We keep hearing from US labs that want a small benchtop peristaltic pump for feeding filters and columns. Mid-priced, and I'd plan on 2,000 a year. It should push up to 900 mL/min, turn down to about 100, hold 1.5 bar, and run either way so they can clear a line. When it stops, the liquid mustn't run back. It will often run all night in rooms up to 35 °C. They already stock silicone pump tubing, 4.8 mm bore with a 2.4 mm wall, and want to keep using it. They pump water and dilute ethanol, only the tubing may touch the liquid, and the tubing gets autoclaved at 121 °C. So changing it has to be a job without tools, and they want to see the tubing while it works.

Bench space is tight: no more than 150 mm wide, 170 high and 310 deep, counting everything that sticks out except the cord, and under 5.5 kg so one person can shift it. It plugs into a normal 115 V, 60 Hz outlet, with a fuse in the live side and all the outside metal of the case earthed. Customers with filters also want to connect their own pressure switch, so that a blocked filter stops the pump. Tubing does burst now and then, and that liquid mustn't get in to the electrics. The outside gets wiped down with mild detergent.

We're a sheet metal and machining shop that assembles by hand. I can pay for five moulds or casting dies at most on this one, so spend them where they count.

# The design

## What the tubing and the flow demand

The tubing is 9.6 mm outside. Laid against a 54 mm track, its centreline has a radius of 22.2 mm, so one turn holds 18.1 mm² × 139.5 mm = 2.5 mL. The flattened zones under the rollers take part of that away. I estimate 1.7 mL a turn with three rollers, to be tested. 900 mL/min then needs 530 rpm, so I design for 600.

Pressure asks little torque: 0.15 MPa × 1,700 mm³ / 2π = 41 N mm. Most of the work is flattening silicone. I allow 0.64 N m at the rotor, also to be tested, which is 40 W at 600 rpm.

## Choices that shape the pump

| Question | Chosen | Alternative | Why it loses |
|---|---|---|---|
| Rollers | three | four | each pinch costs about 0.27 mL a turn; four leave 1.4 mL, or 860 mL/min at 600 rpm |
| | | two | at some angles only one pinch holds the liquid |
| Head | two identical halves, split across the axis | body with a swinging track and latch | three tools for the head and three elsewhere make six; the limit is five |
| Drive | 90 W, 2,400 rpm DC motor, geared 4:1 | the same motor, direct | 90 W / 251 rad/s = 0.36 N m, short of 0.64 |
| Case | folded chassis in a folded sleeve | moulded case | spends tools on what the shop already folds |

## Pinching the tube without leaks

The rollers are 14 mm across, on pins at 16.1 mm radius, so they reach 23.1 mm. That leaves 3.9 mm to the track near the joint, 81% of the two 2.4 mm walls. Mould draft closes it to 3.83 mm at the edges of the flattened tube. A small lead-in at the joint opens it locally to 4.4 mm, still under 4.8; the tubing's wall tolerance has yet to be set against that 0.4 mm.

The track wraps about 260°. With rollers 120° apart, two are always on it, also at rest. Its ends blend into the ports so that no roller presses the tube over an edge. Each port narrows to 8.4 mm and grips the tube against creep.

Each roller turns on two 4 × 9 × 4 bearings. Two 47 mm plates carry the pins and keep the tube between them.

## A head that comes off by hand

Each half has one hook, a pair of ledges, a peg and a socket, so two from one mould close on each other. The hook bends 0.85 mm at most over a free length of 12.6 mm: 1.5 × 1.8 × 0.85 / 12.6² = 1.4% strain, acceptable for repeated use in polycarbonate, where handbooks allow about 2.4%.

Two guide pins carry the head while two #8-32 thumbscrews go in, 8 mm or ten turns each. A 2.9 mm tang on the rotor enters a 3.2 mm slot in the drive. The pins let the head sit about 0.14 mm off centre, and the tang floats 0.15 mm each way. Tolerances can use up the 0.01 mm between them, so they must be added up before the slot's width is final. The loading key hooks over a rotor plate, turns the rotor and tucks the tube in; its tip also fits a slot in the shaft's front end while the head is open. With the head closed, that end turns 3 mm inside the front hub, whose 22.5 mm mouth would let a finger in. A 35 mm cap of 1 mm stainless, stuck over the hub, keeps it out.

## Keeping the drive straight and dry

One casting holds the output bearings and the four posts that the head sits on. The posts pass through the front panel, so head and shaft line up whatever the panel does.

The motor weighs 2.2 kg with its middle 96 mm behind the panel's face: 22 N × 96 mm = 2.1 N m on a 2 mm sheet. A saddle therefore carries its rear end, with slots so that it follows the drive instead of bending it.

Foam 10 mm thick is squeezed to 7 mm between casting and panel, around shaft and posts. The control board stands on a deck above the motor, away from liquid.

Plain controls would let a burst tube's liquid in through their panel holes, and so would the 1 mm gap between front panel and cover at each side. Potentiometer, switch and lamp are therefore sealed types, each on a silicone ring at the panel, and a bead of sealant fills each gap.

## Speed, cooling and the customer's switch

A thyristor board sets the motor's speed from a 300° dial. A three-pole switch gives normal, off and reverse. Live passes the fuse and then a two-pole rear socket. A link plug closes it, or the customer's pressure switch does; opening either one stops everything.

At low speed overnight a fan on the motor shaft would barely turn, so the 80 mm fan has its own motor. Air enters nine floor slots and leaves through rear wire cloth with 3.45 mm openings.

## Pieces, materials and processes

| Pieces | Material | Process and what it asks |
|---|---|---|
| Head half | polycarbonate | injection moulded: draft, cored bosses, a window behind the hook's barb |
| Bearing cup | acetal | moulded, then bored: stock in the seat |
| Gear cover, gear case | aluminium A380 | die-cast and machined: draft, stock on fits |
| Chassis, deck, saddle | aluminium 5052-H32, 2 mm | laser and brake: inside bend radius of one thickness |
| Cover | stainless 304, 1 mm | laser and brake; top corners bent in two strokes, as the sides are deeper than the top is wide |
| Rotor plate | steel DC01, zinc-plated | laser with small holes, then reamed |
| Mesh frame and disc | steel DC01, painted | laser, welded to the wire cloth |
| Loading key | stainless 304 | laser, tumbled so no edge cuts the tube |
| Hub cap | stainless 304, 1 mm | laser, tumbled |
| Thrust washer | acetal | laser from sheet |
| Rotor and output shafts, rollers, thumbscrew heads | stainless 303 | turned; slots and tang milled |
| Pinion, wheel | 42CrMo4 | turned and hobbed; pinion teeth hardened |
| Panel seal, gasket | foam, gasket paper | cut on steel-rule dies |
| Control board | FR4 | two-layer board |

Bought: motor, fan, bearings, dowels, shims, studs, guide pins, wire cloth, potentiometer, knob, switch, lamp, fuse holder, socket and link, cord, feet, silicone rings, sealant, tubing and standard fasteners.

## Building it by hand

1. Press nuts and studs into the chassis. Fit cord, earth, socket, fuse holder, guard and fan; the guard's nuts go on toothed washers, without thread locker.
2. Press the pinion into the motor and screw on the gear case. Put bearings, shaft and wheel into the gear cover, grease, and close the gearbox.
3. Add seal and saddle, lower the drive in behind the front panel and push its posts through. Screw it to the panel, fit the guide pins, then tighten the saddle to the motor and the floor.
4. Fit the controls with their silicone rings, then the deck with its board. The deck's rear screws go in on toothed washers, without thread locker. Wire and trim.
5. Slide on the cover, run a bead of sealant down each side of the front panel, add feet, and test earth and insulation.
6. Stick the cap over the front half's hub with a silicone adhesive that suits polycarbonate. Build the rotor, close the halves round it and the tube, and mount the head.

## Check against the brief

| Target | Verdict |
|---|---|
| 900 mL/min | to be tested; 1.7 mL × 600 = 1,020 estimated |
| Down to 100 mL/min | to be tested; about 50 estimated at 30 rpm |
| 1.5 bar; no running back | to be tested; two pinches at every rotor angle |
| Both directions | met; the switch crosses the motor leads |
| All night at 35 °C | to be tested for motor temperature |
| Stocked tubing, sole contact with liquid, autoclavable | met; silicone tube lifts out and stands about 200 °C |
| Tube change without tools | missed in part; the head comes off and opens by hand, but winding the tube in takes the supplied loading key. Question to the buyer: is a key that comes with the pump acceptable? |
| Tubing visible | met; clear head |
| 150 × 170 × 310 mm | met; 132 × 152 × 279, thumbscrews to link plug |
| Under 5.5 kg | met; 4.6 kg calculated |
| 115 V, fuse in live, earthed case | supply and fuse met; earthing missed in part, and to be tested on each unit; toothed washers bite through the paint that would otherwise insulate the rear guard and the deck, whose screws show at the rear; the socket's two screws lack such washers and need them, and the switch's brass nut, which touches only plastic and silicone, must become a plastic one |
| Pressure switch | missed; works with a switch that opens on pressure and is rated for 115 V, but not safely, as it carries the live to a wet filter |
| Burst tube | to be tested; shaft, posts, the controls' panel holes and the gaps beside the front panel are sealed; the 1 mm gap above that panel, behind the cover's lip, and the floor's air slots are open, so the test must wet them too, and the gap needs a seal, or the slots a guard, if any reaches the electrics |
| Wiping with mild detergent | met; stainless, paint and polycarbonate, unplugged |
| Five moulds or dies | met; four |
| Mid price, 2,000 a year | not costed; parts, tools and hours of hand assembly must be priced at that volume before release |

Trade-offs I accept, save the two marked open:
- The joint of the halves is not sealed, so a burst tube drips onto the bench.
- Polycarbonate does not stand solvents; spilled ethanol must be wiped off at once. Open: nobody is there to do so at night, so loaded head halves must be tested in the labs' dilute ethanol, and another clear plastic chosen if they crack.
- The user must pause at "off" before reversing. Open: nothing enforces this; the control board needs a start delay longer than the motor's run-down, which isn't in the model yet.
- Closing the head on a tube takes an estimated 40 N.
- Sealed controls cost more, and the beads of sealant must be cut before the cover comes off.

## Shock from the pressure switch

The model that follows lacks this change, which holds up its release:
- The pressure switch's socket must carry an isolated low voltage for a relay that breaks the live. Still to be worked out are the relay's rating, its supply, the room for both on the board, and the distances that keep the mains away from the socket's wires.

design.py (build123d, millimetres) builds the pieces and their assembly, and ends with product, the parts list, where each made piece names the folder of its shop programs. Its other words: bodies: what moves as one, the first standing still; joins: how the copies of a body hold; joints: a tree, each at 0 in the pose drawn; after: joints that move first; holds_by: the pair that keeps a setting, or hand, or load; couples: gears, screws, belts and cables; followers: pushed along until they touch; springs: their two ends; cables: drawn only; order: each copy with the way it comes from, and how far; show: about six seconds of the product at work; comes_out: pulls right out; beside: lies by the product; in_place: wound, tied or threaded where it sits; limbs: a latch, tab or flap that bends as part of its piece; yearly: how many are made in a year; spec: the ratings, loads, sizes and flows of such a product; turn: leaves its place by turning. Part 1 of 2:

FILE: design.py
"""Benchtop peristaltic pump: a three-roller split head on a geared, speed-controlled 115 V drive."""
from math import acos, atan2, cos, degrees, hypot, pi, radians, sin, sqrt, tan

from build123d import *


# Case; the front panel's face is y = 0
WIDTH, HEIGHT, FOOT_H = 132, 152, 8
COVER_T, OVERHANG, LIP_H = 1, 3, 12.5
TOP_R = 3.1  # the cover's top corners are bumped in two strokes
RETURN_W, RETURN_Y, M4_CLEAR = 22, 4, 4.8  # the cover's flanges under the floor
CHASSIS_W, DEPTH, CHASSIS_T = 128, 188, 2
M3_CLINCH, M4_CLINCH = 4.2, 5.4  # holes for clinch nuts and standoffs
BASE_Z = FOOT_H + COVER_T
FLOOR_Z = BASE_Z + CHASSIS_T
PANEL_TOP = HEIGHT - COVER_T - 1
COVER_SCREWS = [(x, y) for x in (-54, 54) for y in (34, DEPTH - 34)]
FEET = [(x, y) for x in (-54, 54) for y in (14, DEPTH - 14)]
VENT_L, VENT_W, VENTS = 56, 4, [(-15, 30 + 10 * i) for i in range(9)]  # air inlet in the floor
EARTH_AT, WIRE_CLIP_AT, LOCK_T, M3_LOCK_T = (-42, 160), (-15, 176), 0.5, 0.4
DECK_W, DECK_Z, DECK_H, DECK_SCREWS = 84, 122, 27, [(-32, 144), (32, 144)]  # its screws lie behind the cover's lip

# Controls on the front, fittings on the rear
CONTROL_X, KNOB_Z, LAMP_Z, SWITCH_Z = 48.5, 104, 81, 35
KNOB_D, KNOB_H, KNOB_GAP, KNOB_DRAFT, KNOB_SCREW_Z = 19, 16, 1, 2.5, 9.5
INLAY_D, INLAY_T, INDEX_LINE, POT_SHAFT_D, NECK_SEAL_T = 16, 0.8, (1, 7.5), 6, 0.5
FLAT = 0.5  # on the knob's shaft, and on both sides of the bushings that must not turn
DIAL_SWEEP, DIAL_TICKS, DIAL_SET, TICK_R, TICK_L, TICK_W, ENGRAVE = 300, 10, 70, 10.5, 3, 0.3, 0.3
TOGGLE_THROW, TOGGLE_PIVOT, LUG_PITCH = 26, 2, 4.7  # down is reverse, the middle off, up normal
STEM_D, STEM_L, TRUNNION_D, TRUNNION_L = 3.2, 11, 1, 6.4  # the lever's hollow stem and its pivot inside the switch
PLUNGER_D, PLUNGER_L, DETENT_R, DETENT_FLANK, DETENT_TRAVEL = 2.2, 4, 11.5, 35, 0.7  # a round nose clicks into three notches
SPRING_WIRE, SPRING_D, SPRING_RATE, SPRING_FREE, SPRING_L = 0.35, 2.1, 2.4, 8.5, 6.5  # presses the plunger out of the stem
SPRING_SEAT = DETENT_R - PLUNGER_L - SPRING_L
FUSE_Z, FUSE_D, FUSE_L, SOCKET_Z, SOCKET_PITCH, CORD_X, CORD_D = 46, 6.35, 32, 24, 22, -54, 7
SOCKET_D, SOCKET_L, WELL_D, WELL_DEEP, LINK_PIN_L = 13.5, 21, 10.5, 10, 7  # the link's pins part while its nose still fills the well
PLUG_AT, LOADER_AT = (285, 137, 11), (0, 285, 0)
OPENING_D, DISC_D, MESH_PITCH, MESH_WIRE, MESH_T = 93, 36, 4.25, 0.8, 1.4
MESH_W, MESH_D, FRAME_D, STUD_PITCH = 97, 109, 113, (13 * MESH_PITCH, 21 * MESH_PITCH)
FAN_W, FAN_T, FAN_BORE, FAN_PITCH, FAN_HUB = 80, 25, 77, 71.5, 36  # a standard 80 mm box fan
FRAME_Y = DEPTH - CHASSIS_T - MESH_T
FAN_Y = FRAME_Y - COVER_T

# Head; its sizes along z run from the joint of the halves
AXIS_X, AXIS_Z, HEAD_GAP, HALF_L = -15, 57, 2, 29
HEAD_Y = -HEAD_GAP - HALF_L
BOSS_X, BOSS_UP, BOSS_DOWN, BOSS_D, BOSS_HOLE = 32.5, 26, -16, 12, 5
BOSSES = [(-BOSS_X, BOSS_UP), (BOSS_X, BOSS_DOWN), (BOSS_X, BOSS_UP), (-BOSS_X, BOSS_DOWN)]
WALL, FLANGE_D, HUB_D, HUB_H, RIB_T, RIB_H = 3, 69, 39.5, 28.5, 2.2, 24.5
TRACK_D, TRACK_H, DRUM_D, DRUM_H, STEP_H = 54, 19, 62.5, 22, 1
PORT_X, PORT_TOP, PORT_D, PORT_MOUTH, LOBE_R, FLARE_R, FLARE_Y = 5.8, 42.5, 8.4, 10, 10.5, 19, 14
GRIP_Y, GRIP_T, BLEND_R, LEAD_IN = 36.4, 1.8, 8, 0.5  # a second wall that pinches the tube; the track's ends and mouth
PEG_AT, PEG_D = (23.5, 27.5), 3
HOOK_X, HOOK_Y, HOOK_W, HOOK_T, HOOK_L, BARB, LEDGE_H = 35.1, 5, 10, 1.8, 15.5, 1.45, 12  # the halves snap together
TUBE_D, TUBE_BORE, TUBE_BEND = 9.6, 4.8, 22  # size 15 pump tube
CUP_D, CUP_MOUTH, CUP_RIM, HUB_CAP_D = 31, 21.5, 1.5, 35
THUMB_D, THUMB_H, THUMB_IN, THUMB_TAP, THUMB_DRILL = 11.5, 6, 8, 4, 5.2
THUMB_L = 2 * HALF_L + THUMB_IN
GUIDE_IN, GUIDE_OUT = 8, 8  # two pins carry the head and centre it before its tang enters
UNC_D, UNC_PITCH = 4.17, 0.794  # #8-32 UNC

# Rotor
SQUEEZE_GAP, ROLLER_D, ROLLER_L, ROLLER_BORE, PIN_D = 3.9, 14, 22.8, 7.8, 4
RACE_D, RACE_W, SHIM_D, SHIM_T, EDGE = 9, 4, 6, 0.5, 0.3  # a 684 ball bearing and a shim at each end of a roller
RACE_SEAT = RACE_D - 0.01
PIN_R, ROLLER_ANGLES = TRACK_D / 2 - SQUEEZE_GAP - ROLLER_D / 2, (30, 150, 270)
PLATE_D, PLATE_T, PLATE_IN, WASHER_D, WASHER_T, END_FLOAT = 47, 3, 12, 17, 2, 0.35
SHAFT_D, COLLAR_D, BEARING_D, BEARING_W = 12, 15, 28, 8
BEARING_Z = PLATE_IN + PLATE_T + WASHER_T + END_FLOAT
SHAFT_END = 25.5
SLOT_W, SLOT_DEEP, SLOT_ANGLE = 3.2, 7, 68
TANG_T, TANG_LEAD = 2.9, 0.6  # floats in the slot by more than the head can sit off centre
TANG_ROOT = 2 * HALF_L - SHAFT_END - 1  # the tang also reaches the slot of another head that has no hub cap
PRESS, LIGHT_PRESS, SEAT_PRESS, SLIP = 0.05, 0.02, 0.01, 0.03

# Gear drive; 2400 rpm at the motor gives 600 rpm and 1 L/min at the head
MODULE, PINION_TEETH, WHEEL_TEETH, SHIFT, BACKLASH, FACE_W = 0.5, 12, 48, 0.35, 0.04, 10
CENTRES = MODULE * (PINION_TEETH + WHEEL_TEETH) / 2
MOTOR_Z = AXIS_Z + CENTRES
NOSE_Y, NOSE_D, NOSE_L, JOURNAL_D, SEAT_D = HEAD_Y + TANG_ROOT + 1, 13, 10.5, 10, 26
WHEEL_Y = NOSE_Y + NOSE_L + 2 * BEARING_W
WHEEL_SEAT_D = JOURNAL_D - 0.02
WHEEL_HUB_D, WHEEL_HUB, KEY_W, KEY_L, KEY_SUNK, CLIP_D, CLIP_T = 14, 2, 3, 8, 1.8, 8, 1
CLIP_Y, KEYWAY_R = WHEEL_Y + WHEEL_HUB + FACE_W + 0.2, JOURNAL_D / 2 + KEY_W - KEY_SUNK + 0.2
KEY_Y, OUTPUT_L = CLIP_Y - FACE_W / 2 - 0.5, CLIP_Y + 3 - NOSE_Y
JOINT_Y, GASKET_T, GASKET_SQUEEZE, CAST_WALL, CAST_DRAFT = 13, 0.5, 0.09, 4, 2
LID_SIZE, SPIGOT_D, SPIGOT_H, POST_D, PAD_D = (82, 92), 68, 3, 12, 10
PADS = [(23, 8), (-23, 8), (0, -24)]
POST_TOP, PAD_TOP, POST_TAP, PAD_TAP, TAP_ROOM = JOINT_Y + HEAD_GAP, JOINT_Y - CHASSIS_T, 10.5, 7.5, 1.3
SEAT_MOUTH, SEAT_FLOOR = JOINT_Y - WHEEL_Y, JOINT_Y - NOSE_Y - NOSE_L
EARS, EAR_D, EAR_TAP, KEEPER_T = [(-16.5, 0), (16.5, 0)], 8, 6.5, 0.8  # two washers clamp the output bearings in their H7 seat
CASE_D, CASE_L, LUG_D, LUG_H, LUG_R, SINK_D = 75, 35, 10, 10, 41, 9.2
LUGS = [(LUG_R * cos(radians(a)), LUG_R * sin(radians(a))) for a in (60, 120, 240, 300)]
MOTOR_Y = JOINT_Y + GASKET_T - GASKET_SQUEEZE + CASE_L
MOTOR_D, MOTOR_L, MOTOR_SHAFT_D, MOTOR_SHAFT_L, PILOT_D = 90, 95, 10, 7, 25
MOTOR_SCREWS, TAIL_X, TAIL_DOWN = [(x, y) for x in (-17, 17) for y in (-17, 17)], 14, 33
PINION_W, SHANK_D, SHANK_L = 12, 5, 12
SADDLE_Y, SADDLE_W, SADDLE_FOOT, SADDLE_NUT_Y, SADDLE_SLOT = MOTOR_Y + MOTOR_L, 44, 22, -14, 8
TAIL_H = MOTOR_Z - TAIL_DOWN - FLOOR_Z
SADDLE_H = TAIL_H + SADDLE_SLOT
SEAL_SIZE, SEAL_UP, SEAL_T, SEAL_BORE = (97, 81), 1.5, 10, 18
PINION_TURN = 270 + 180 / PINION_TEETH + (90 - SLOT_ANGLE) * WHEEL_TEETH / PINION_TEETH

# Control board; two-pole screw terminals along its right edge
BOARD_AT, BOARD_SIZE, BOARD_T, STANDOFF_H = (0, DEPTH / 2), (80, 128), 1.6, 8
BOARD_HOLES = [(15, 22.5), *[(x, y) for x in (-35, 35) for y in (-59, 59)]]
TERMINAL_X, TERMINAL_PITCH = 32, 7.5
TERMINALS = {name: 42.5 - 17.5 * i for i, name in enumerate(("fan", "lamp", "mains", "motor", "pot"))}
BOARD_Z = DECK_Z + STANDOFF_H

STANDOFFS = [(BOARD_AT[0] + x, BOARD_AT[1] + y) for x, y in BOARD_HOLES]
MESH_STUDS = [(AXIS_X + i * STUD_PITCH[0] / 2, MOTOR_Z + j * STUD_PITCH[1] / 2) for i in (-1, 1) for j in (-1, 1)]
FAN_STUDS = [(i * FAN_PITCH / 2, j * FAN_PITCH / 2) for i in (-1, 1) for j in (-1, 1)]
SADDLE_SCREWS = [(AXIS_X + i * TAIL_X, SADDLE_Y + SADDLE_NUT_Y) for i in (-1, 1)]
SOCKET_SCREWS = [(CONTROL_X + i * SOCKET_PITCH / 2, SOCKET_Z) for i in (-1, 1)]
TICK_ANGLES = [90 + DIAL_SWEEP / 2 - i * DIAL_SWEEP / (DIAL_TICKS - 1) for i in range(DIAL_TICKS)]

# Chassis holes, as (diameter, centres)
FRONT_HOLES = [(SHAFT_D + 4, [(AXIS_X, AXIS_Z)]), (POST_D + 0.3, [(AXIS_X + x, AXIS_Z + z) for x, z in BOSSES]),
               (4.5, [(AXIS_X + x, AXIS_Z + z) for x, z in PADS]), (8.3, [(CONTROL_X, LAMP_Z)]), (3.4, DECK_SCREWS)]
REAR_HOLES = [(OPENING_D, [(AXIS_X, MOTOR_Z)]), (3, MESH_STUDS), (3.4, SOCKET_SCREWS + DECK_SCREWS), (SOCKET_D + 0.3, [(CONTROL_X, SOCKET_Z)])]
FLOOR_HOLES = [(M4_CLINCH, COVER_SCREWS), (4, [EARTH_AT])]
FRONT_KEYED, REAR_KEYED = (8.3, [(CONTROL_X, KNOB_Z), (CONTROL_X, SWITCH_Z)]), (12.3, [(CONTROL_X, FUSE_Z), (CORD_X, SOCKET_Z)])

UP = (Align.CENTER, Align.CENTER, Align.MIN)
DOWN = (Align.CENTER, Align.CENTER, Align.MAX)
CUT = Mode.SUBTRACT


def rod(d, z0, z1, at=((0, 0),), mode=Mode.ADD):
    """Cylinders along z in the open part."""
    with Locations(*[(x, y, min(z0, z1)) for x, y in at]):
        Cylinder(d / 2, abs(z1 - z0), align=UP, mode=mode)


def drafted(d, z0, z1, draft, at=((0, 0),), mode=Mode.ADD):
    """Cones along z in the open part, d across at z0 and narrowing toward z1."""
    r0, r1 = d / 2, d / 2 - abs(z1 - z0) * tan(radians(draft))
    with Locations(*[(x, y, min(z0, z1)) for x, y in at]):
        Cone(*((r0, r1) if z1 > z0 else (r1, r0)), abs(z1 - z0), align=UP, mode=mode)


def double_d(d):
    """A circle with two flats: the hole or the bushing of a panel fitting that must not turn."""
    with BuildSketch() as section:
        Circle(d / 2)
        Rectangle(d - 2 * FLAT, d + 1, mode=Mode.INTERSECT)
    return section.sketch


def gear_outline(teeth, shift):
    """Involute teeth of 20 degrees, the first on +x."""
    pitch, pressure = MODULE * teeth / 2, radians(20)
    base, root, tip = pitch * cos(pressure), pitch - MODULE * (1.25 - shift), pitch + MODULE * (1 + shift)
    involute = lambda r: tan(a := acos(min(base / r, 1))) - a
    half = (pi / 2 + 2 * shift * tan(pressure) - BACKLASH / MODULE) / teeth + involute(pitch)
    flank = [(r, half - involute(r)) for r in (root + (tip - root) * i / 5 for i in range(6))]
    with BuildSketch() as outline:
        with BuildLine():
            for k in range(teeth):
                side = lambda way, n=k: [(r * cos(2 * pi * n / teeth + way * a), r * sin(2 * pi * n / teeth + way * a)) for r, a in flank]
                Spline(*side(-1))
                RadiusArc(side(-1)[-1], side(1)[-1], -tip)
                Spline(*side(1))
                RadiusArc(side(1)[0], side(-1, k + 1)[0], -root)
        make_face()
    return outline.sketch


# ---- Case

def make_chassis():
    with BuildPart() as chassis:
        with BuildSketch(Plane.YZ) as section:
            with Locations((0, BASE_Z)):
                Rectangle(DEPTH, PANEL_TOP - BASE_Z, align=Align.MIN)
            with Locations((CHASSIS_T, FLOOR_Z)):
                Rectangle(DEPTH - 2 * CHASSIS_T, HEIGHT, align=Align.MIN, mode=CUT)
            fillet(section.vertices().group_by(Axis.Y)[0], 2 * CHASSIS_T)
            fillet(section.vertices().filter_by_position(Axis.Y, FLOOR_Z - 0.1, FLOOR_Z + 0.1), CHASSIS_T)
        extrude(amount=CHASSIS_W / 2, both=True)
        for y, holes, (keyed_d, keyed) in ((CHASSIS_T, FRONT_HOLES, FRONT_KEYED), (DEPTH, REAR_HOLES, REAR_KEYED)):
            with BuildSketch(Plane.XZ.offset(-y)):
                with Locations(*keyed):
                    add(double_d(keyed_d))
                for d, centres in holes:
                    with Locations(*centres):
                        Circle(d / 2)
            extrude(amount=CHASSIS_T, mode=CUT)
        for d, centres in FLOOR_HOLES:
            rod(d, BASE_Z, FLOOR_Z, centres, CUT)
        with BuildSketch(Plane.XY.offset(BASE_Z)):
            with Locations(*VENTS):
                SlotOverall(VENT_L, VENT_W)
            with Locations(*SADDLE_SCREWS):
                SlotOverall(SADDLE_SLOT, M4_CLEAR, rotation=90)
        extrude(amount=CHASSIS_T, mode=CUT)
        with BuildSketch(Plane.XZ), Locations((CONTROL_X, KNOB_Z)):
            with PolarLocations(TICK_R + TICK_L / 2, DIAL_TICKS, TICK_ANGLES[-1], DIAL_SWEEP, endpoint=True):
                Rectangle(TICK_L, TICK_W)
        extrude(amount=-ENGRAVE, mode=CUT)
    return chassis.part


def make_cover():
    """A sleeve that slides on from the front until its lip covers the panel's top."""
    bend = 2 * COVER_T
    with BuildPart() as cover:
        with BuildSketch(Plane.XZ.offset(OVERHANG)) as section:
            with Locations((0, (HEIGHT + FOOT_H) / 2)):
                Rectangle(WIDTH, HEIGHT - FOOT_H)
            fillet(section.vertices().group_by(Axis.Y)[0], bend)
            fillet(section.vertices().group_by(Axis.Y)[-1], TOP_R)
            offset(amount=-COVER_T, mode=CUT)
            with Locations((0, FOOT_H)):
                Rectangle(WIDTH - 2 * RETURN_W, 2 * bend, mode=CUT)
        extrude(amount=-DEPTH - 2 * OVERHANG)
        with Locations((0, -OVERHANG, FOOT_H)):
            Box(WIDTH, 2 * (OVERHANG + RETURN_Y), bend, align=UP, mode=CUT)
        with Locations((0, -OVERHANG, HEIGHT - TOP_R)):
            Box(WIDTH, 2 * bend, TOP_R, align=UP, mode=CUT)
        with BuildSketch(Plane.YZ):
            with Locations((bend - OVERHANG, HEIGHT - bend)):
                Circle(bend)
                Circle(COVER_T, mode=CUT)
                Rectangle(bend, bend, align=(Align.MAX, Align.MIN), mode=Mode.INTERSECT)
            with Locations((-OVERHANG, HEIGHT - LIP_H)):
                Rectangle(COVER_T, LIP_H - bend, align=Align.MIN)
        extrude(amount=WIDTH / 2 - TOP_R, both=True)
        rod(M4_CLEAR, FOOT_H, BASE_Z, COVER_SCREWS, CUT)
    return cover.part


def make_mesh_disc():
    with BuildPart() as disc:
        rod(DISC_D, 0, COVER_T)
    return disc.part


def make_mesh_frame():
    """Backs the rim of the wire cloth and carries the fan, so that all its air leaves the case."""
    with BuildPart() as frame:
        with BuildSketch():
            Rectangle(MESH_W, MESH_W)
            Circle(FRAME_D / 2, mode=Mode.INTERSECT)
            Circle(FAN_BORE / 2, mode=CUT)
            with GridLocations(*STUD_PITCH, 2, 2):
                Circle(1.7, mode=CUT)
            with Locations(*FAN_STUDS):
                Circle(1.5, mode=CUT)
            with Locations((CORD_X - AXIS_X, SOCKET_Z - MOTOR_Z)):
                Circle(CORD_D, mode=CUT)
        extrude(amount=COVER_T)
    return frame.part


def make_deck():
    """Ties the tops of the front and rear panels together and carries the board above the wet side."""
    t = CHASSIS_T
    with BuildPart() as deck:
        with BuildSketch(Plane.YZ) as section:
            with Locations((t, 0)):
                Rectangle(DEPTH - 2 * t, DECK_H, align=Align.MIN)
            with Locations((2 * t, t)):
                Rectangle(DEPTH - 4 * t, DECK_H, align=Align.MIN, mode=CUT)
            fillet(section.vertices().group_by(Axis.Y)[0], 2 * t)
            fillet(section.vertices().filter_by_position(Axis.Y, t - 0.1, t + 0.1), t)
        extrude(amount=DECK_W / 2, both=True)
        rod(M3_CLINCH, 0, t, STANDOFFS, CUT)
        with BuildSketch(Plane.XZ), Locations(*[(x, z - DECK_Z) for x, z in DECK_SCREWS]):
            Circle(M3_CLINCH / 2)
        extrude(amount=-DEPTH, mode=CUT)
    return deck.part


def make_saddle():
    """A foot on the motor's rear face; its slots and those in the floor let it follow the drive."""
    t = CHASSIS_T
    with BuildPart() as saddle:
        with BuildSketch(Plane.YZ) as section:
            Polygon((-SADDLE_FOOT, 0), (t, 0), (t, SADDLE_H), (0, SADDLE_H), (0, t), (-SADDLE_FOOT, t), align=None)
            for y, z, r in ((t, 0, 2 * t), (0, t, t)):
                fillet(section.vertices().sort_by_distance((y, z))[0], r)
        extrude(amount=SADDLE_W / 2, both=True)
        rod(M4_CLINCH, 0, t, [(-TAIL_X, SADDLE_NUT_Y), (TAIL_X, SADDLE_NUT_Y)], CUT)
        with BuildSketch(Plane.XZ), Locations((-TAIL_X, TAIL_H), (TAIL_X, TAIL_H)):
            SlotOverall(SADDLE_SLOT, M4_CLEAR, rotation=90)
        extrude(amount=-t, mode=CUT)
    return saddle.part


def make_panel_seal():
    """Closed-cell foam, squeezed between gear cover and front panel; it shuts the holes of shaft and posts against spills."""
    with BuildPart() as seal:
        with BuildSketch(), Locations((0, SEAL_UP)):
            RectangleRounded(*SEAL_SIZE, 15.5)
        extrude(amount=SEAL_T)
        for d, centres in ((SEAL_BORE, [(0, 0)]), (POST_D - 1, BOSSES), (PAD_D - 0.5, PADS)):
            rod(d, 0, SEAL_T, centres, CUT)
    return seal.part


# ---- Head

def trumpet(inset):
    """Leads the tube to the port on +x, inset from the head's outer face; whole, on both sides of the joint."""
    top, foot = (LOBE_R - inset, PORT_TOP + 1), (FLARE_R - inset, FLARE_Y)
    with BuildPart() as lobe:
        with BuildSketch(Plane.ZY):
            with BuildLine():
                Polyline(foot, (0, FLARE_Y), (0, top[1]), top)
                RadiusArc(top, foot, -75)
            make_face()
        revolve(axis=Axis.Y)
        split(bisect_by=Plane((0, PORT_TOP - inset, 0), z_dir=(0, 1, tan(radians(1)))), keep=Keep.BOTTOM)
    return Pos(PORT_X, 0) * lobe.part


def head_hollow():
    """The track, blended into the trumpets, so that the rollers never press the tube over an edge."""
    with BuildPart() as hollow:
        with Locations(Rot(0, 0, 180)):
            Cone(*[TRACK_D / 2 + way * TRACK_H * tan(radians(0.6)) for way in (1, -1)], 2 * TRACK_H)
        add(trumpet(WALL))
        fillet(hollow.edges().filter_by(GeomType.BSPLINE).filter_by_position(Axis.Y, FLARE_Y, TRACK_D / 2), BLEND_R)
        split(bisect_by=Plane.XY)
        split(bisect_by=Plane.YZ)
        mirror(about=Plane.YZ)
        with BuildSketch(), Locations((0, GRIP_Y)):
            Rectangle(TRACK_D, GRIP_T)
        extrude(amount=LOBE_R, taper=-1, mode=CUT)
    return hollow.part


def hook_window():
    """The room in front of a hook, which the mould reaches through the flange to form the barb's back."""
    with BuildPart() as window:
        with BuildSketch(Plane.XY.offset(WALL)), Locations((HOOK_X, HOOK_Y)):
            Rectangle(1.5 * HOOK_T, HOOK_W + 0.4, align=(Align.MAX, Align.CENTER))
        extrude(amount=-WALL - LEDGE_H - 0.6, taper=0.6)
        chamfer(window.edges().group_by(Axis.Z)[0].sort_by(Axis.X)[-1], 1.2, 1, reference=window.faces().sort_by(Axis.Z)[0])
    return window.part


def head_body():
    """The outside of a head half."""
    rim, edge = FLANGE_D / 2, Vector(FLANGE_D / 2, 0).rotate(Axis.Z, -50)
    with BuildPart() as body:
        for d, height, corner in ((DRUM_D, DRUM_H, 1.5), (TRACK_D, DRUM_H + STEP_H, 0.6), (HUB_D, HUB_H, 1.5)):
            drafted(d, 0, height, 1)
            fillet(body.edges().group_by(Axis.Z)[-1], corner)
        with BuildSketch():
            with BuildLine():
                RadiusArc((0, -rim), edge, -rim)
                web = Polyline(edge, (rim, BOSS_DOWN - 3), (rim, BOSS_UP + 3), (BOSS_X - 7, BOSS_UP + 5.5))
                blend = RadiusArc(web @ 1, (PORT_X + LOBE_R - 1, PORT_TOP - 5), 10)
                Line(blend @ 1, (0, PORT_TOP - 5))
                mirror(about=Plane.YZ)
            make_face()
        extrude(amount=WALL)
        add([trumpet(0), Pos(-2 * PORT_X, 0) * trumpet(0)])
        split(bisect_by=Plane.XY)
        with BuildSketch(), Locations((rim, HOOK_Y)):
            Rectangle(2 * WALL, HOOK_W + 2 * WALL)
        extrude(amount=WALL)
        with BuildSketch(), Locations((-rim, HOOK_Y)), GridLocations(0, HOOK_W - RIB_T - 1.5, 1, 2):
            Rectangle(2 * WALL, RIB_T, align=(Align.MIN, Align.CENTER))  # the ledges for the other half's hook
        extrude(amount=LEDGE_H, taper=0.6)
        drafted(BOSS_D, 0, HALF_L, 0.75, BOSSES)
        with BuildSketch():
            for x, y in BOSSES:
                with Locations((0.7 * x, 0.7 * y)):
                    Rectangle(0.6 * hypot(x, y), RIB_T, rotation=degrees(atan2(y, x)))
        extrude(amount=RIB_H, taper=0.6)
    return body.part


def make_head_half():
    """One moulding serves as front and rear half: the peg of each enters the socket of the other, and its hook snaps over the other's ledges."""
    r, touch = PORT_D / 2, Vector(PORT_D / 2, 0).rotate(Axis.Z, degrees(acos(PORT_D / PORT_MOUTH)))
    with BuildSketch() as port:  # pinches the tube so that it can't creep, and opens at the joint to take it in
        with BuildLine():
            Polyline((-touch.X, touch.Y), (-PORT_MOUTH / 2, 0), (PORT_MOUTH / 2, 0), touch)
            ThreePointArc(touch, (0, r), (-touch.X, touch.Y))
        make_face()
    with BuildPart() as hook:
        with BuildSketch(), Locations((HOOK_X - BARB, HOOK_Y)):
            Rectangle(BARB + HOOK_T, HOOK_W, align=(Align.MIN, Align.CENTER))
        extrude(amount=-HOOK_L, taper=0.6)
        chamfer(hook.edges().group_by(Axis.Z)[0].sort_by(Axis.X)[0], 1.2, 2.5, reference=hook.faces().sort_by(Axis.Z)[0])
    with BuildPart() as half:
        add([head_body(), hook.part])
        add([head_hollow(), hook_window()], mode=CUT)
        drafted(TRACK_D + 2 * LEAD_IN, 0, 2 * LEAD_IN, 45, mode=CUT)
        drafted(CUP_D, TRACK_H, HUB_H, 0.6, mode=CUT)
        with BuildSketch(Plane.XZ.offset(-PORT_TOP)), Locations((-PORT_X, 0), (PORT_X, 0)):
            add(port.sketch)
        extrude(amount=PORT_TOP - GRIP_Y + GRIP_T, mode=CUT)
        drafted(BOSS_HOLE, 0, HALF_L, 0.55, BOSSES, CUT)
        with BuildSketch():  # cores out the lower bosses where they merge with the drum
            for x, y in BOSSES[1::2]:
                with Locations(Vector(x, y) - Vector(x, y).normalized() * 1.3):
                    SlotOverall(BOSS_HOLE + 3.2, BOSS_HOLE + 0.6, rotation=degrees(atan2(y, x)))
        extrude(amount=TRACK_H, taper=0.6, mode=CUT)
        rod(PEG_D + 0.1, 0, WALL, [(-PEG_AT[0], PEG_AT[1])], CUT)
        drafted(PEG_D, 0, -2.5, 3, [PEG_AT])
    return half.part


def bearing_cup_moulding():
    """Its rim bears on the inside of the hub and takes the thrust, so both its fits are light enough for polycarbonate."""
    with BuildPart() as cup:
        rod(CUP_D + 2 * CUP_RIM, TRACK_H - CUP_RIM, TRACK_H)
        drafted(CUP_D + SLIP, TRACK_H, HUB_H, 0.6)
        drafted(BEARING_D - 0.5, TRACK_H - CUP_RIM, BEARING_Z + BEARING_W, 0.6, mode=CUT)
        drafted(CUP_MOUTH + 1, HUB_H, BEARING_Z + BEARING_W, 10, mode=CUT)
    return cup.part


def make_bearing_cup():
    with BuildPart() as cup:
        add(bearing_cup_moulding())
        rod(BEARING_D - LIGHT_PRESS, 0, BEARING_Z + BEARING_W, mode=CUT)
        chamfer(cup.edges().group_by(Axis.Z)[0].sort_by(SortBy.RADIUS)[0], LEAD_IN)
    return cup.part


def make_rotor_shaft():
    seat = PLATE_IN + PLATE_T
    with BuildPart() as shaft:
        rod(SHAFT_D - SLIP, -TANG_ROOT - SLOT_DEEP, SHAFT_END)
        chamfer(shaft.edges().filter_by(GeomType.CIRCLE), 0.5)
        rod(SHAFT_D + PRESS, -seat, seat)
        rod(COLLAR_D, -PLATE_IN, PLATE_IN)
        with Locations((0, 0, SHAFT_END)):
            Box(SHAFT_D, SLOT_W, SLOT_DEEP, align=DOWN, mode=CUT)
        with Locations(*[(0, side * (TANG_T + SHAFT_D) / 2, -TANG_ROOT) for side in (-1, 1)]):
            Box(SHAFT_D, SHAFT_D, SLOT_DEEP, align=DOWN, mode=CUT)
        with Locations(*[Pos(0, side * TANG_T / 2, -TANG_ROOT - SLOT_DEEP) * Rot(45, 0, 0) for side in (-1, 1)]):
            Box(SHAFT_D, TANG_LEAD * sqrt(2), TANG_LEAD * sqrt(2), mode=CUT)
    return shaft.part


def make_rotor_plate():
    """z = 0 faces the rollers; shaft and pins enter from there."""
    with BuildPart() as plate:
        with BuildSketch():
            Circle(PLATE_D / 2)
            Circle(SHAFT_D / 2, mode=CUT)
            with PolarLocations(PIN_R, 3):
                Circle((PIN_D - LIGHT_PRESS) / 2, mode=CUT)
        extrude(amount=PLATE_T)
        chamfer(plate.faces().sort_by(Axis.Z)[0].inner_wires().edges(), EDGE)
        rod(PIN_D, 0, PLATE_T, [tuple(place.position)[:2] for place in PolarLocations(PIN_R, 3, 60)], CUT)
    return plate.part


def make_roller():
    with BuildPart() as roller:
        rod(ROLLER_D, 0, ROLLER_L)
        chamfer(roller.edges().filter_by(GeomType.CIRCLE), 0.5)
        rod(ROLLER_BORE, 0, ROLLER_L, mode=CUT)
        for end, way in ((0, 1), (ROLLER_L, -1)):
            rod(RACE_SEAT, end, end + way * RACE_W, mode=CUT)
            drafted(RACE_SEAT + 2 * EDGE, end, end + way * 2 * EDGE, 45, mode=CUT)
    return roller.part


def make_thrust_washer():
    with BuildPart() as washer:
        rod(WASHER_D, 0, WASHER_T)
        rod(SHAFT_D + 0.3, 0, WASHER_T, mode=CUT)
    return washer.part


def make_hub_cap():
    """Stuck over the front hub, it keeps fingers off the shaft's turning end."""
    with BuildPart() as cap:
        rod(HUB_CAP_D, 0, COVER_T)
    return cap.part


def make_thumbscrew_head():
    """Knurled, and locked on a #8-32 stud."""
    with BuildPart() as head:
        rod(THUMB_D, 0, THUMB_H)
        chamfer(head.edges().filter_by(GeomType.CIRCLE), 0.6)
        rod(UNC_D, 0, THUMB_TAP, mode=CUT)
        rod(3.4, 0, THUMB_DRILL, mode=CUT)
    return head.part


def make_loading_key():
    """Its slot goes over the rotor plate and its prong tucks the tube in as it turns the rotor; its tip fits the shaft's slot"""
    prong, slot, tip = 18, PLATE_T + 0.4, SHAFT_D - 1
    with BuildPart() as key:
        with BuildSketch() as outline:
            Polygon((0, 0), (-prong, 0), (-prong, -2.5), (-11, -5.5), (9, -5.5), (9, 3), (14, 8), (14, 36), (-24, 36),
                    (-42, 14 + tip), (-54, 14 + tip), (-54, 14), (-42, 14), (-42, slot), (0, slot), align=None)
            fillet(outline.vertices(), 1)
            with Locations((4, 26)):
                Circle(3.5, mode=CUT)
        extrude(amount=CHASSIS_T)
    return key.part


# ---- Gear drive

def gear_cover_casting():
    """About the output axis; z = 0 is the joint face and +z the front. Four posts pass through the panel to carry the head."""
    with BuildPart() as casting:
        with BuildSketch(), Locations((0, CENTRES)):
            RectangleRounded(*LID_SIZE, 8)
        extrude(amount=CAST_WALL, taper=CAST_DRAFT)
        drafted(POST_D, CAST_WALL, POST_TOP, CAST_DRAFT, BOSSES)
        drafted(PAD_D, CAST_WALL, PAD_TOP, CAST_DRAFT, PADS)
        fillet(casting.faces().filter_by(Plane.XY).group_by(Axis.Z)[1][0].inner_wires().edges(), 0.8)
        rod(SPIGOT_D - SLIP, 0, -SPIGOT_H, [(0, CENTRES)])
        drafted(SPIGOT_D - 6, -SPIGOT_H, 0, 5, [(0, CENTRES)], CUT)
        drafted(SEAT_D + 8, 0, SEAT_MOUTH, CAST_DRAFT)
        drafted(EAR_D, 0, SEAT_MOUTH, CAST_DRAFT, EARS)
        drafted(SEAT_D - 0.6, SEAT_MOUTH, SEAT_FLOOR - 0.3, 1.5, mode=CUT)
        drafted(SEAT_D - 5, SEAT_FLOOR - 0.3, CAST_WALL, 4, mode=CUT)
    return casting.part


def make_gear_cover():
    with BuildPart() as cover:
        add(gear_cover_casting())
        rod(SEAT_D, SEAT_MOUTH, SEAT_FLOOR, mode=CUT)
        with Locations(*[(x, y + CENTRES, CAST_WALL) for x, y in LUGS]):
            CounterSinkHole(4.5 / 2, SINK_D / 2, CAST_WALL, 90)
        rod(3, SEAT_MOUTH, SEAT_MOUTH + EAR_TAP, EARS, CUT)
        rod(2.5, SEAT_MOUTH, SEAT_MOUTH + EAR_TAP + TAP_ROOM, EARS, CUT)
        for d, core, top, depth, centres in ((UNC_D, 3.4, POST_TOP, POST_TAP, BOSSES), (4, 3.3, PAD_TOP, PAD_TAP, PADS)):
            rod(d, top, top - depth, centres, CUT)
            rod(core, top, top - depth - TAP_ROOM, centres, CUT)
    return cover.part


def gear_case_casting():
    """About the motor axis; z = 0 is the mouth and +z the rear."""
    with BuildPart() as casting:
        drafted(CASE_D, 0, CASE_L, 1.5)
        drafted(LUG_D, 0, LUG_H, CAST_DRAFT, LUGS)
        drafted(SPIGOT_D - 0.7, 0, CASE_L - CAST_WALL, 1.5, mode=CUT)
        fillet(casting.edges().filter_by_position(Axis.Z, CASE_L - CAST_WALL - 0.1, CASE_L - 0.1), 1.5)
        drafted(PILOT_D - 0.4, CASE_L - CAST_WALL, CASE_L, 3.5, mode=CUT)
    return casting.part


def make_gear_case():
    with BuildPart() as case:
        add(gear_case_casting())
        rod(SPIGOT_D, 0, SPIGOT_H, mode=CUT)
        rod(PILOT_D, 0, CASE_L, mode=CUT)
        rod(4.5, 0, CASE_L, MOTOR_SCREWS, CUT)
        rod(4, 0, LUG_H, LUGS, CUT)
    return case.part


def make_gasket():
    with BuildPart() as gasket:
        rod(CASE_D, 0, GASKET_T)
        rod(LUG_D + 1, 0, GASKET_T, LUGS)
        rod(SPIGOT_D + 0.5, 0, GASKET_T, mode=CUT)
        rod(4.5, 0, GASKET_T, LUGS, CUT)
    return gasket.part


def make_output_shaft():
    """z = 0 is the slotted nose, +z the rear."""
    clip = CLIP_Y - NOSE_Y
    with BuildPart() as shaft:
        rod(NOSE_D, 0, NOSE_L)
        rod(WHEEL_SEAT_D, NOSE_L, OUTPUT_L)
        ends = shaft.edges().filter_by(GeomType.CIRCLE).sort_by(Axis.Z)
        chamfer([ends[0], ends[-1]], 0.5)
        rod(JOURNAL_D + SEAT_PRESS, NOSE_L, WHEEL_Y - NOSE_Y)
        rod(JOURNAL_D, clip, clip + CLIP_T + 0.05, mode=CUT)
        rod(CLIP_D, clip, clip + CLIP_T + 0.05)
        Box(NOSE_D, SLOT_W, SLOT_DEEP, align=UP, mode=CUT)
        with BuildSketch(Plane.YZ.offset(JOURNAL_D / 2 - KEY_SUNK)), Locations((0, KEY_Y - NOSE_Y)):
            SlotOverall(KEY_L, KEY_W, rotation=90)  # DIN 6885 key seat
        extrude(amount=KEY_SUNK, mode=CUT)
    return shaft.part


def make_wheel():
    with BuildPart() as wheel:
        with BuildSketch():
            add(gear_outline(WHEEL_TEETH, -SHIFT))
        extrude(amount=FACE_W)
        rod(WHEEL_HUB_D, -WHEEL_HUB, 0)
        rod(JOURNAL_D, -WHEEL_HUB, FACE_W, mode=CUT)
        with Locations((0, 0, -WHEEL_HUB)):
            Box(KEYWAY_R, KEY_W + SLIP, FACE_W + WHEEL_HUB, align=(Align.MIN, Align.CENTER, Align.MIN), mode=CUT)
    return wheel.part


def make_pinion():
    """Its shank is pressed into the motor's shaft until the teeth, from z = 0, bear on the shaft's end."""
    with BuildPart() as pinion:
        rod(SHANK_D + LIGHT_PRESS, 0, -SHANK_L)
        chamfer(pinion.edges().sort_by(Axis.Z)[0], EDGE)
        with BuildSketch():
            add(gear_outline(PINION_TEETH, SHIFT))
        extrude(amount=PINION_W)
    return pinion.part


# ---- Control board

def make_board():
    with BuildPart() as board:
        Box(*BOARD_SIZE, BOARD_T, align=UP)
        rod(3.2, 0, BOARD_T, BOARD_HOLES, CUT)
    return board.part


# ---- Bought parts

def ring(outer, inner, z0, z1):
    with BuildPart() as part:
        rod(outer, z0, z1)
        rod(inner, z0, z1, mode=CUT)
    return part.part


def pin(d, z0, z1):
    with BuildPart() as part:
        rod(d, z0, z1)
        chamfer(part.edges().filter_by(GeomType.CIRCLE), d / 10)
    return part.part


def nut(flats, thread, height):
    with BuildPart() as part:
        with BuildSketch():
            RegularPolygon(flats / 2, 6, major_radius=False)
            Circle(thread / 2, mode=CUT)
        extrude(amount=height)
    return part.part


def pan_screw(d, length):
    head, high = {3: (5.6, 2.4), 4: (8, 3.1)}[d]
    with BuildPart() as screw:
        rod(head, 0, high)
        fillet(screw.edges().sort_by(Axis.Z)[-1], high / 2)
        rod(d, 0, -length)
        with Locations((0, 0, high)), PolarLocations(0, 2, 0, 180):
            Box(head / 2, d / 5, high / 2, align=DOWN, mode=CUT)
    return screw.part


def button_screw():
    with BuildPart() as screw:
        rod(5.7, 0, 1.65)
        fillet(screw.edges().sort_by(Axis.Z)[-1], 1.3)
        rod(3, 0, -8)
        with BuildSketch(Plane.XY.offset(1.65)):
            RegularPolygon(1, 6, major_radius=False)
        extrude(amount=-1.1, mode=CUT)
    return screw.part


def countersunk_screw():
    with BuildPart() as screw:
        drafted(9, 0, -2.5, 45)
        rod(4, 0, -12)
        with BuildSketch():
            RegularPolygon(1.25, 6, major_radius=False)
        extrude(amount=-1.5, mode=CUT)
    return screw.part


def hex_screw():
    with BuildPart() as screw:
        add(nut(7, 4, 2.8))
        rod(4, 2.8, -8)
    return screw.part


def set_screw(d, length):
    with BuildPart() as screw:
        add(pin(d, -length, 0))
        with BuildSketch():
            RegularPolygon(d / 4, 6, major_radius=False)
        extrude(amount=-d / 2, mode=CUT)
    return screw.part


def lugs(at, z):
    """Solder lugs that hang from z in the open part; their sleeves are not drawn"""
    with Locations(*[(x, y, z) for x, y in at]):
        Box(2.8, 0.8, 5, align=DOWN)


def bushing(d, z0, z1):
    """A panel fitting's neck with its two flats, in the open part."""
    section = double_d(d)
    extrude(Pos(0, 0, z0) * section, z1 - z0)


def clinch_nut(thread, shank, body, height):
    with BuildPart() as part:
        rod(body, 0, height)
        rod(shank, -0.9, 0)
        rod(thread, -0.9, height, mode=CUT)
    return part.part


def make_side_seal():
    """A bead of sealant between the front panel's edge and the cover's side."""
    with BuildPart() as bead:
        Box((WIDTH - CHASSIS_W) / 2 - COVER_T, CHASSIS_T, HEIGHT - TOP_R - FLOOR_Z - CHASSIS_T, align=UP)
    return bead.part


def make_foot():
    with BuildPart() as foot:
        drafted(16, 0, -FOOT_H, 9)
    return foot.part


def make_mesh():
    """Wire cloth, 6 to the inch; the weave is drawn as two layers"""
    with BuildPart() as mesh:
        wires = []
        for k in range(-11, 12):
            length = min(MESH_W, sqrt(MESH_D ** 2 - (2 * k * MESH_PITCH) ** 2))
            wire = Cylinder(MESH_WIRE / 2, length, rotation=(0, 0, 90), mode=Mode.PRIVATE)
            wires += [Pos(0, k * MESH_PITCH, -MESH_WIRE / 2) * Rot(0, 90, 0) * wire, Pos(k * MESH_PITCH, 0, MESH_WIRE / 2 - MESH_T) * Rot(90, 0, 0) * wire]
        add(wires)
    return mesh.part


def make_tube():
    """The loaded loop; the rollers flatten it and its ends run on to the vessels, but it is drawn round and only as far as the ports"""
    loop = (TRACK_D - TUBE_D) / 2
    centre = Vector(PORT_X + TUBE_BEND, sqrt((loop + TUBE_BEND) ** 2 - (PORT_X + TUBE_BEND) ** 2))
    meet = centre.normalized() * loop
    with BuildPart() as tube:
        with BuildLine() as path:
            Line((PORT_X, PORT_TOP), (PORT_X, centre.Y))
            RadiusArc((PORT_X, centre.Y), meet, -TUBE_BEND)
            RadiusArc(meet, (0, -loop), loop)
            mirror(about=Plane.YZ)
        with BuildSketch(Plane.XZ.offset(-PORT_TOP)), Locations((PORT_X, 0)):
            Circle(TUBE_D / 2)
            Circle(TUBE_BORE / 2, mode=CUT)
        sweep(path=path.wire())
    return tube.part


def make_key():
    with BuildPart() as key:
        with BuildSketch(Plane.YZ):
            SlotOverall(KEY_L, KEY_W, rotation=90)
        extrude(amount=KEY_W)
    return key.part


def make_e_clip():
    with BuildPart() as clip:
        add(ring(16, CLIP_D, 0, CLIP_T))
        Box(16, 6.5, CLIP_T, align=(Align.MIN, Align.CENTER, Align.MIN), mode=CUT)
    return clip.part


def make_motor():
    with BuildPart() as motor:
        rod(MOTOR_D, 0, -MOTOR_L)
        chamfer(motor.edges().filter_by(GeomType.CIRCLE), 1.5)
        rod(PILOT_D - SLIP, 0, 2)
        with Locations(Pos(0, 0, 12 - MOTOR_L) * Rot(0, 0, 45) * Rot(0, 90, 0)):
            Cylinder(7, MOTOR_D + 8)  # brush caps
        rod(MOTOR_SHAFT_D + 0.06, 2, -MOTOR_L, mode=CUT)
        rod(4, 0, -8, MOTOR_SCREWS, CUT)
        rod(4, -MOTOR_L, 8 - MOTOR_L, [(-TAIL_X, -TAIL_DOWN), (TAIL_X, -TAIL_DOWN)], CUT)
    return motor.part


def make_armature():
    with BuildPart() as shaft:
        rod(MOTOR_SHAFT_D, MOTOR_SHAFT_L, -MOTOR_L)
        rod(SHANK_D, MOTOR_SHAFT_L, MOTOR_SHAFT_L - SHANK_L - 1, mode=CUT)
    return shaft.part


def make_wire_clip():
    with BuildPart() as clip:
        Box(12, 11, 11, align=UP)
        with Locations((0, 0, 6)):
            Cylinder(3.5, 12, rotation=(0, 90, 0), mode=CUT)
    return clip.part


def make_fan():
    """z = 0 is the outlet, where four struts carry its motor."""
    with BuildPart() as fan:
        with BuildSketch():
            RectangleRounded(FAN_W, FAN_W, 4)
            Circle(FAN_BORE / 2, mode=CUT)
        extrude(amount=FAN_T)
        rod(4.3, 0, FAN_T, FAN_STUDS, CUT)
        with PolarLocations(0, 2, 45, 180):
            Box(FAN_W, 3, 3, align=UP)
        rod(FAN_HUB, 0, 3)
        rod(FAN_HUB - 4, 3, FAN_T - 3)
    return fan.part


def make_fan_rotor():
    with BuildPart() as rotor:
        with PolarLocations(0, 7), Locations(Pos(FAN_HUB / 2 - 4, 0, FAN_T / 2 + 1.5) * Rot(55, 0, 0)):
            Box(FAN_HUB, 20, 1.2, align=(Align.MIN, Align.CENTER, Align.CENTER))
        rod(FAN_BORE - 2, 0, FAN_T, mode=Mode.INTERSECT)
        rod(FAN_HUB, 4, FAN_T - 1)
        rod(FAN_HUB - 3.9, 4, FAN_T - 2.9, mode=CUT)
    return rotor.part


def make_knob():
    """Fluted, with a brass insert for the set screw; the pointer lies on +x."""
    with BuildPart() as knob:
        drafted(KNOB_D, 0, KNOB_H, KNOB_DRAFT)
        with PolarLocations(KNOB_D / 2 + 0.8, 12, 15), Locations((0, 0, 3)):
            Cone(1.4, 1.7, KNOB_H - 3, align=UP, mode=CUT)
        drafted(14.5, 0, 5, 3, mode=CUT)
        rod(POT_SHAFT_D + 0.1, 0, 13.5, mode=CUT)
        rod(INLAY_D, KNOB_H, KNOB_H - INLAY_T, mode=CUT)
        with Locations(Pos(0, 0, KNOB_SCREW_Z) * Rot(0, -90, 0)):
            Cylinder(1.5, KNOB_D, align=UP, mode=CUT)
    return knob.part


def make_knob_inlay():
    with BuildPart() as inlay:
        rod(INLAY_D, 0, INLAY_T)
        with Locations((sum(INDEX_LINE) / 2, 0, INLAY_T)):
            Box(INDEX_LINE[1] - INDEX_LINE[0], TICK_W, ENGRAVE, align=DOWN, mode=CUT)
    return inlay.part


def make_potentiometer():
    """Panel parts stand with the panel's outer face at z = 0."""
    with BuildPart() as pot:
        rod(24, -CHASSIS_T - LOCK_T, -14)
        bushing(8, -CHASSIS_T - LOCK_T, 5)
        lugs([(x, -8) for x in (-5, 0, 5)], -14)
        rod(POT_SHAFT_D + 0.06, -10, 5, mode=CUT)
    return pot.part


def make_pot_shaft():
    with BuildPart() as shaft:
        rod(POT_SHAFT_D, -10, 14)
        with Locations((POT_SHAFT_D / 2 - FLAT, 0, 6)):
            Box(POT_SHAFT_D, POT_SHAFT_D, 8, align=(Align.MIN, Align.CENTER, Align.MIN), mode=CUT)
    return shaft.part


def make_lamp():
    with BuildPart() as lamp:
        rod(7, 1.5, 7)
        fillet(lamp.edges().sort_by(Axis.Z)[-1], 1.2)
        rod(6, 1.5, -22)
        lugs([(0, -1.5), (0, 1.5)], -22)
    return lamp.part


def make_lamp_bezel():
    with BuildPart() as bezel:
        rod(9.5, NECK_SEAL_T, 1.5)
        rod(8, NECK_SEAL_T, -9)
        rod(6, -9, 1.5, mode=CUT)
    return bezel.part


def make_switch():
    """A notch for each position of the lever; the sides of the outer two end its throw"""
    side, apex = STEM_D / 2 + SLIP, DETENT_R + PLUNGER_D / 2 / cos(radians(DETENT_FLANK))
    flank = apex - side * tan(radians(DETENT_FLANK))
    with BuildPart() as switch:
        with Locations((0, 0, -13)):
            Box(16.5, 13, 13 - CHASSIS_T - LOCK_T, align=UP)
        bushing(8, -CHASSIS_T - LOCK_T, 3)
        lugs([(i * LUG_PITCH, j * LUG_PITCH) for i in (-1, 0, 1) for j in (-1, 0, 1)], -13)
        rod(5.2, -0.6, 3, mode=CUT)
        with BuildSketch(Plane.YZ), Locations((0, TOGGLE_PIVOT)), PolarLocations(0, 3, -90 - TOGGLE_THROW / 2, TOGGLE_THROW, endpoint=True):
            Polygon((0, -side), (flank, -side), (apex, 0), (flank, side), (0, side), align=None)
        extrude(amount=side, both=True, mode=CUT)
        with Locations((0, 0, TOGGLE_PIVOT)):
            Cylinder((TRUNNION_D + SLIP) / 2, TRUNNION_L + 0.1, rotation=(0, 90, 0), mode=CUT)
    return switch.part


def make_switch_lever():
    with BuildPart() as lever:
        Sphere(2.5)
        rod(2.5, 0, 10)
        rod(STEM_D, 0, -STEM_L)
        Cylinder(TRUNNION_D / 2, TRUNNION_L, rotation=(0, 90, 0))
        rod(PLUNGER_D + 0.1, -SPRING_SEAT, -STEM_L, mode=CUT)
    return lever.part


def make_switch_plunger():
    """About the centre of its nose."""
    with BuildPart() as plunger:
        Sphere(PLUNGER_D / 2)
        rod(PLUNGER_D, 0, PLUNGER_L)
    return plunger.part


def make_paddle():
    with BuildPart() as paddle:
        with BuildSketch(Plane.XZ):
            Polygon((-3, 3.5), (3, 3.5), (4.3, 15), (-4.3, 15), align=None)
        extrude(amount=2, both=True)
        fillet(paddle.edges().group_by(Axis.Z)[-1], 1)
        rod(2.5 - PRESS, 0, 10, mode=CUT)
    return paddle.part


def make_fuse_holder():
    with BuildPart() as holder:
        rod(17.5, 0, 3)
        rod(16.5, 3, 9)
        bushing(12, -26, 0)
        lugs([(0, 0), (0, -4.5)], -26)
        rod(10, 0, 9, mode=CUT)
        rod(6.6, -22, 0, mode=CUT)
    return holder.part


def make_fuse_cap():
    with BuildPart() as cap:
        drafted(15.5, 11.5, 21, 4)
        with PolarLocations(7.9, 24), Locations((0, 0, 11.5)):
            Cylinder(0.7, 10, align=UP, mode=CUT)
        rod(17, 9, 11.5)
        rod(9.9, 1, 9)
        rod(FUSE_D - 0.02, 1, 10, mode=CUT)  # grips the fuse's ferrule
    return cap.part


def make_socket():
    """Its contacts lie at the bottom of a well."""
    with BuildPart() as socket:
        with BuildSketch(Plane.XY.offset(-CHASSIS_T)):
            SlotOverall(SOCKET_PITCH + 7, SOCKET_D + 3.5)
        extrude(amount=-3)
        rod(SOCKET_D, 0, -SOCKET_L)
        lugs([(0, -3), (0, 3)], -SOCKET_L)
        rod(3, 0, -5, [(x - CONTROL_X, 0) for x, z in SOCKET_SCREWS], CUT)
        rod(WELL_D, 0, -WELL_DEEP, mode=CUT)
        rod(2.4, 0, -WELL_DEEP - LINK_PIN_L - 1, [(0, -3), (0, 3)], CUT)
    return socket.part


def make_link_plug():
    with BuildPart() as plug:
        rod(16, 0, 25)
        fillet(plug.edges().sort_by(Axis.Z)[-1], 2.5)
        rod(9, 24.5, 25, mode=CUT)
        rod(WELL_D - 0.2, 0, -WELL_DEEP)
        rod(2.4, 0, -WELL_DEEP - LINK_PIN_L, [(0, -3), (0, 3)])
    return plug.part


def make_cord_bush():
    with BuildPart() as bush:
        drafted(13.2, -CHASSIS_T, -7, 10)
        Box(12.2 - 2 * FLAT, 14, 14, mode=Mode.INTERSECT)
        bushing(12.2, -CHASSIS_T, 0)
        rod(14.5, 0, 5)
        fillet(bush.edges().sort_by(Axis.Z)[-1], 2.5)
        rod(CORD_D - 0.5, -7, 5, mode=CUT)
    return bush.part


def make_earth_tag():
    with BuildPart() as tag:
        add(ring(8, 4.3, 0, 0.8))
        with Locations((0, 9, 0)):
            Box(4, 11, 0.8, align=UP)
        with Locations((0, 11, 0)):
            Box(4, 7, 3.5, align=UP)
    return tag.part

def make_mains_plug():
    """NEMA 5-15P, blades toward +x."""
    with BuildPart() as plug:
        with Locations((24, 0, 0)):
            Box(24, 25, 22)
        fillet(plug.edges().filter_by(Axis.X), 6)
        with Locations(Rot(0, 90, 0)):
            Cone(5, 8, 12, align=UP)
        with Locations((44, -6.35, 4), (44, 6.35, 4)):
            Box(16, 1.5, 6.35)
        with Locations(Pos(36, 0, -8) * Rot(0, 90, 0)):
            Cylinder(2.4, 20, align=UP)
    return plug.part


def front(x, y, z, turn=0):
    """A place whose z points to the front, with y up."""
    return Pos(x, y, z) * Rot(90, 0, turn)


def rear(x, y, z, turn=0):
    """A place whose z points to the rear, with y up."""
    return Pos(x, y, z) * Rot(90, 180, turn)


if __name__ == "__main__":
    head = front(AXIS_X, HEAD_Y, AXIS_Z)
    halves, sides = [head, head * Rot(0, 180, 0)], [Rot(0, 0, 0), Rot(180, 0, 0)]
    rotor = head * Rot(0, 0, SLOT_ANGLE)
    pins = [head * Rot(0, 0, angle) * Pos(PIN_R, 0) for angle in ROLLER_ANGLES]
    output = lambda y: rear(AXIS_X, y, AXIS_Z, -SLOT_ANGLE)
    motor = lambda y: front(AXIS_X, y, MOTOR_Z, PINION_TURN)
    knob = lambda y: front(CONTROL_X, y, KNOB_Z, TICK_ANGLES[0] - DIAL_SET)
    toggle = front(CONTROL_X, -TOGGLE_PIVOT, SWITCH_Z) * Rot(TOGGLE_THROW / 2, 0, 0)
    half, cup, plate, roller, washer = make_head_half(), make_bearing_cup(), make_rotor_plate(), make_roller(), make_thrust_washer()
    thumb_head, thumb_stud, guide = make_thumbscrew_head(), pin(UNC_D, -THUMB_L, THUMB_TAP), pin(UNC_D, -GUIDE_IN, GUIDE_OUT)
    head_bearing, dowel = ring(BEARING_D, SHAFT_D, 0, BEARING_W), pin(PIN_D, -PLATE_IN - PLATE_T, PLATE_IN + PLATE_T)
    roller_bearing, shim = ring(RACE_D, PIN_D + 0.02, 0, RACE_W), ring(SHIM_D, PIN_D + 0.1, 0, SHIM_T)
    outer_ring, inner_ring = ring(SEAT_D, 15.2, 0, BEARING_W), ring(15.1, JOURNAL_D, 0, BEARING_W)
    m3x6, button, sunk, hex_m4x8 = pan_screw(3, 6), button_screw(), countersunk_screw(), Pos(0, 0, LOCK_T) * hex_screw()
    m4x6, m4x8, m4x10 = (Pos(0, 0, LOCK_T) * pan_screw(4, length) for length in (6, 8, 10))
    m3_clinch, m4_clinch, foot, standoff = clinch_nut(3, M3_CLINCH, 6.3, 1.5), clinch_nut(4, M4_CLINCH, 7.9, 2), make_foot(), ring(M3_CLINCH, 3, 0, STANDOFF_H)
    m3_nut, m8_nut, stud, long_stud = nut(5.5, 3, 2.4), nut(11, 8, 2), pin(3, 0, 8), pin(3, 0, 30)
    lock_washer, panel_washer, m3_washer, keeper = ring(8, 4.3, 0, LOCK_T), ring(12, 8.2, 0, LOCK_T), ring(7, 3.2, 0, LOCK_T), ring(9, 3.2, 0, KEEPER_T)
    earth_washer, neck_seal, side_seal = ring(6, 3.2, 0, M3_LOCK_T), ring(10.5, 8, 0, NECK_SEAL_T), make_side_seal()
    earth_seat = Pos(*EARTH_AT, FLOOR_Z + 0.8)
    cover_seats = [Pos(x, y, FOOT_H) * Rot(180, 0, 0) for x, y in COVER_SCREWS]
    drive_seats = [front(AXIS_X + x, 0, AXIS_Z + z) for x, z in PADS]
    motor_seats = [front(AXIS_X + x, MOTOR_Y - CAST_WALL, MOTOR_Z + z) for x, z in MOTOR_SCREWS]
    tail_seats = [rear(x, SADDLE_Y + CHASSIS_T, MOTOR_Z - TAIL_DOWN) for x, y in SADDLE_SCREWS]
    saddle_seats = [Pos(x, y, BASE_Z) * Rot(180, 0, 0) for x, y in SADDLE_SCREWS]
    fan = front(AXIS_X, FAN_Y, MOTOR_Z)
    mesh_y = DEPTH - CHASSIS_T
    assembly = Compound(children=[
        Location() * make_chassis(),  # Chassis-1
        Location() * make_cover(),  # Cover-1
        *[Pos(i * (WIDTH / 2 - COVER_T + CHASSIS_W / 2) / 2, CHASSIS_T / 2, FLOOR_Z + CHASSIS_T) * side_seal for i in (-1, 1)],  # Side seal
        *[Pos(x, y, FLOOR_Z) * m4_clinch for x, y in COVER_SCREWS],  # Clinch nut
        *[place * m4x6 for place in cover_seats],  # Cover screw
        *[place * lock_washer for place in (earth_seat, *cover_seats, *drive_seats, *motor_seats, *tail_seats, *saddle_seats)],  # Toothed washer
        Pos(0, 0, DECK_Z) * make_deck(),  # Deck-1
        *[side(x, y, z) * m3_clinch for side, y in ((rear, 2 * CHASSIS_T), (front, DEPTH - 2 * CHASSIS_T)) for x, z in DECK_SCREWS],  # Deck nut
        *[side(x, y, z) * button for side, y in ((front, 0), (rear, DEPTH + M3_LOCK_T)) for x, z in DECK_SCREWS],  # Deck screw
        *[Pos(x, y, FOOT_H) * foot for x, y in FEET],  # Foot
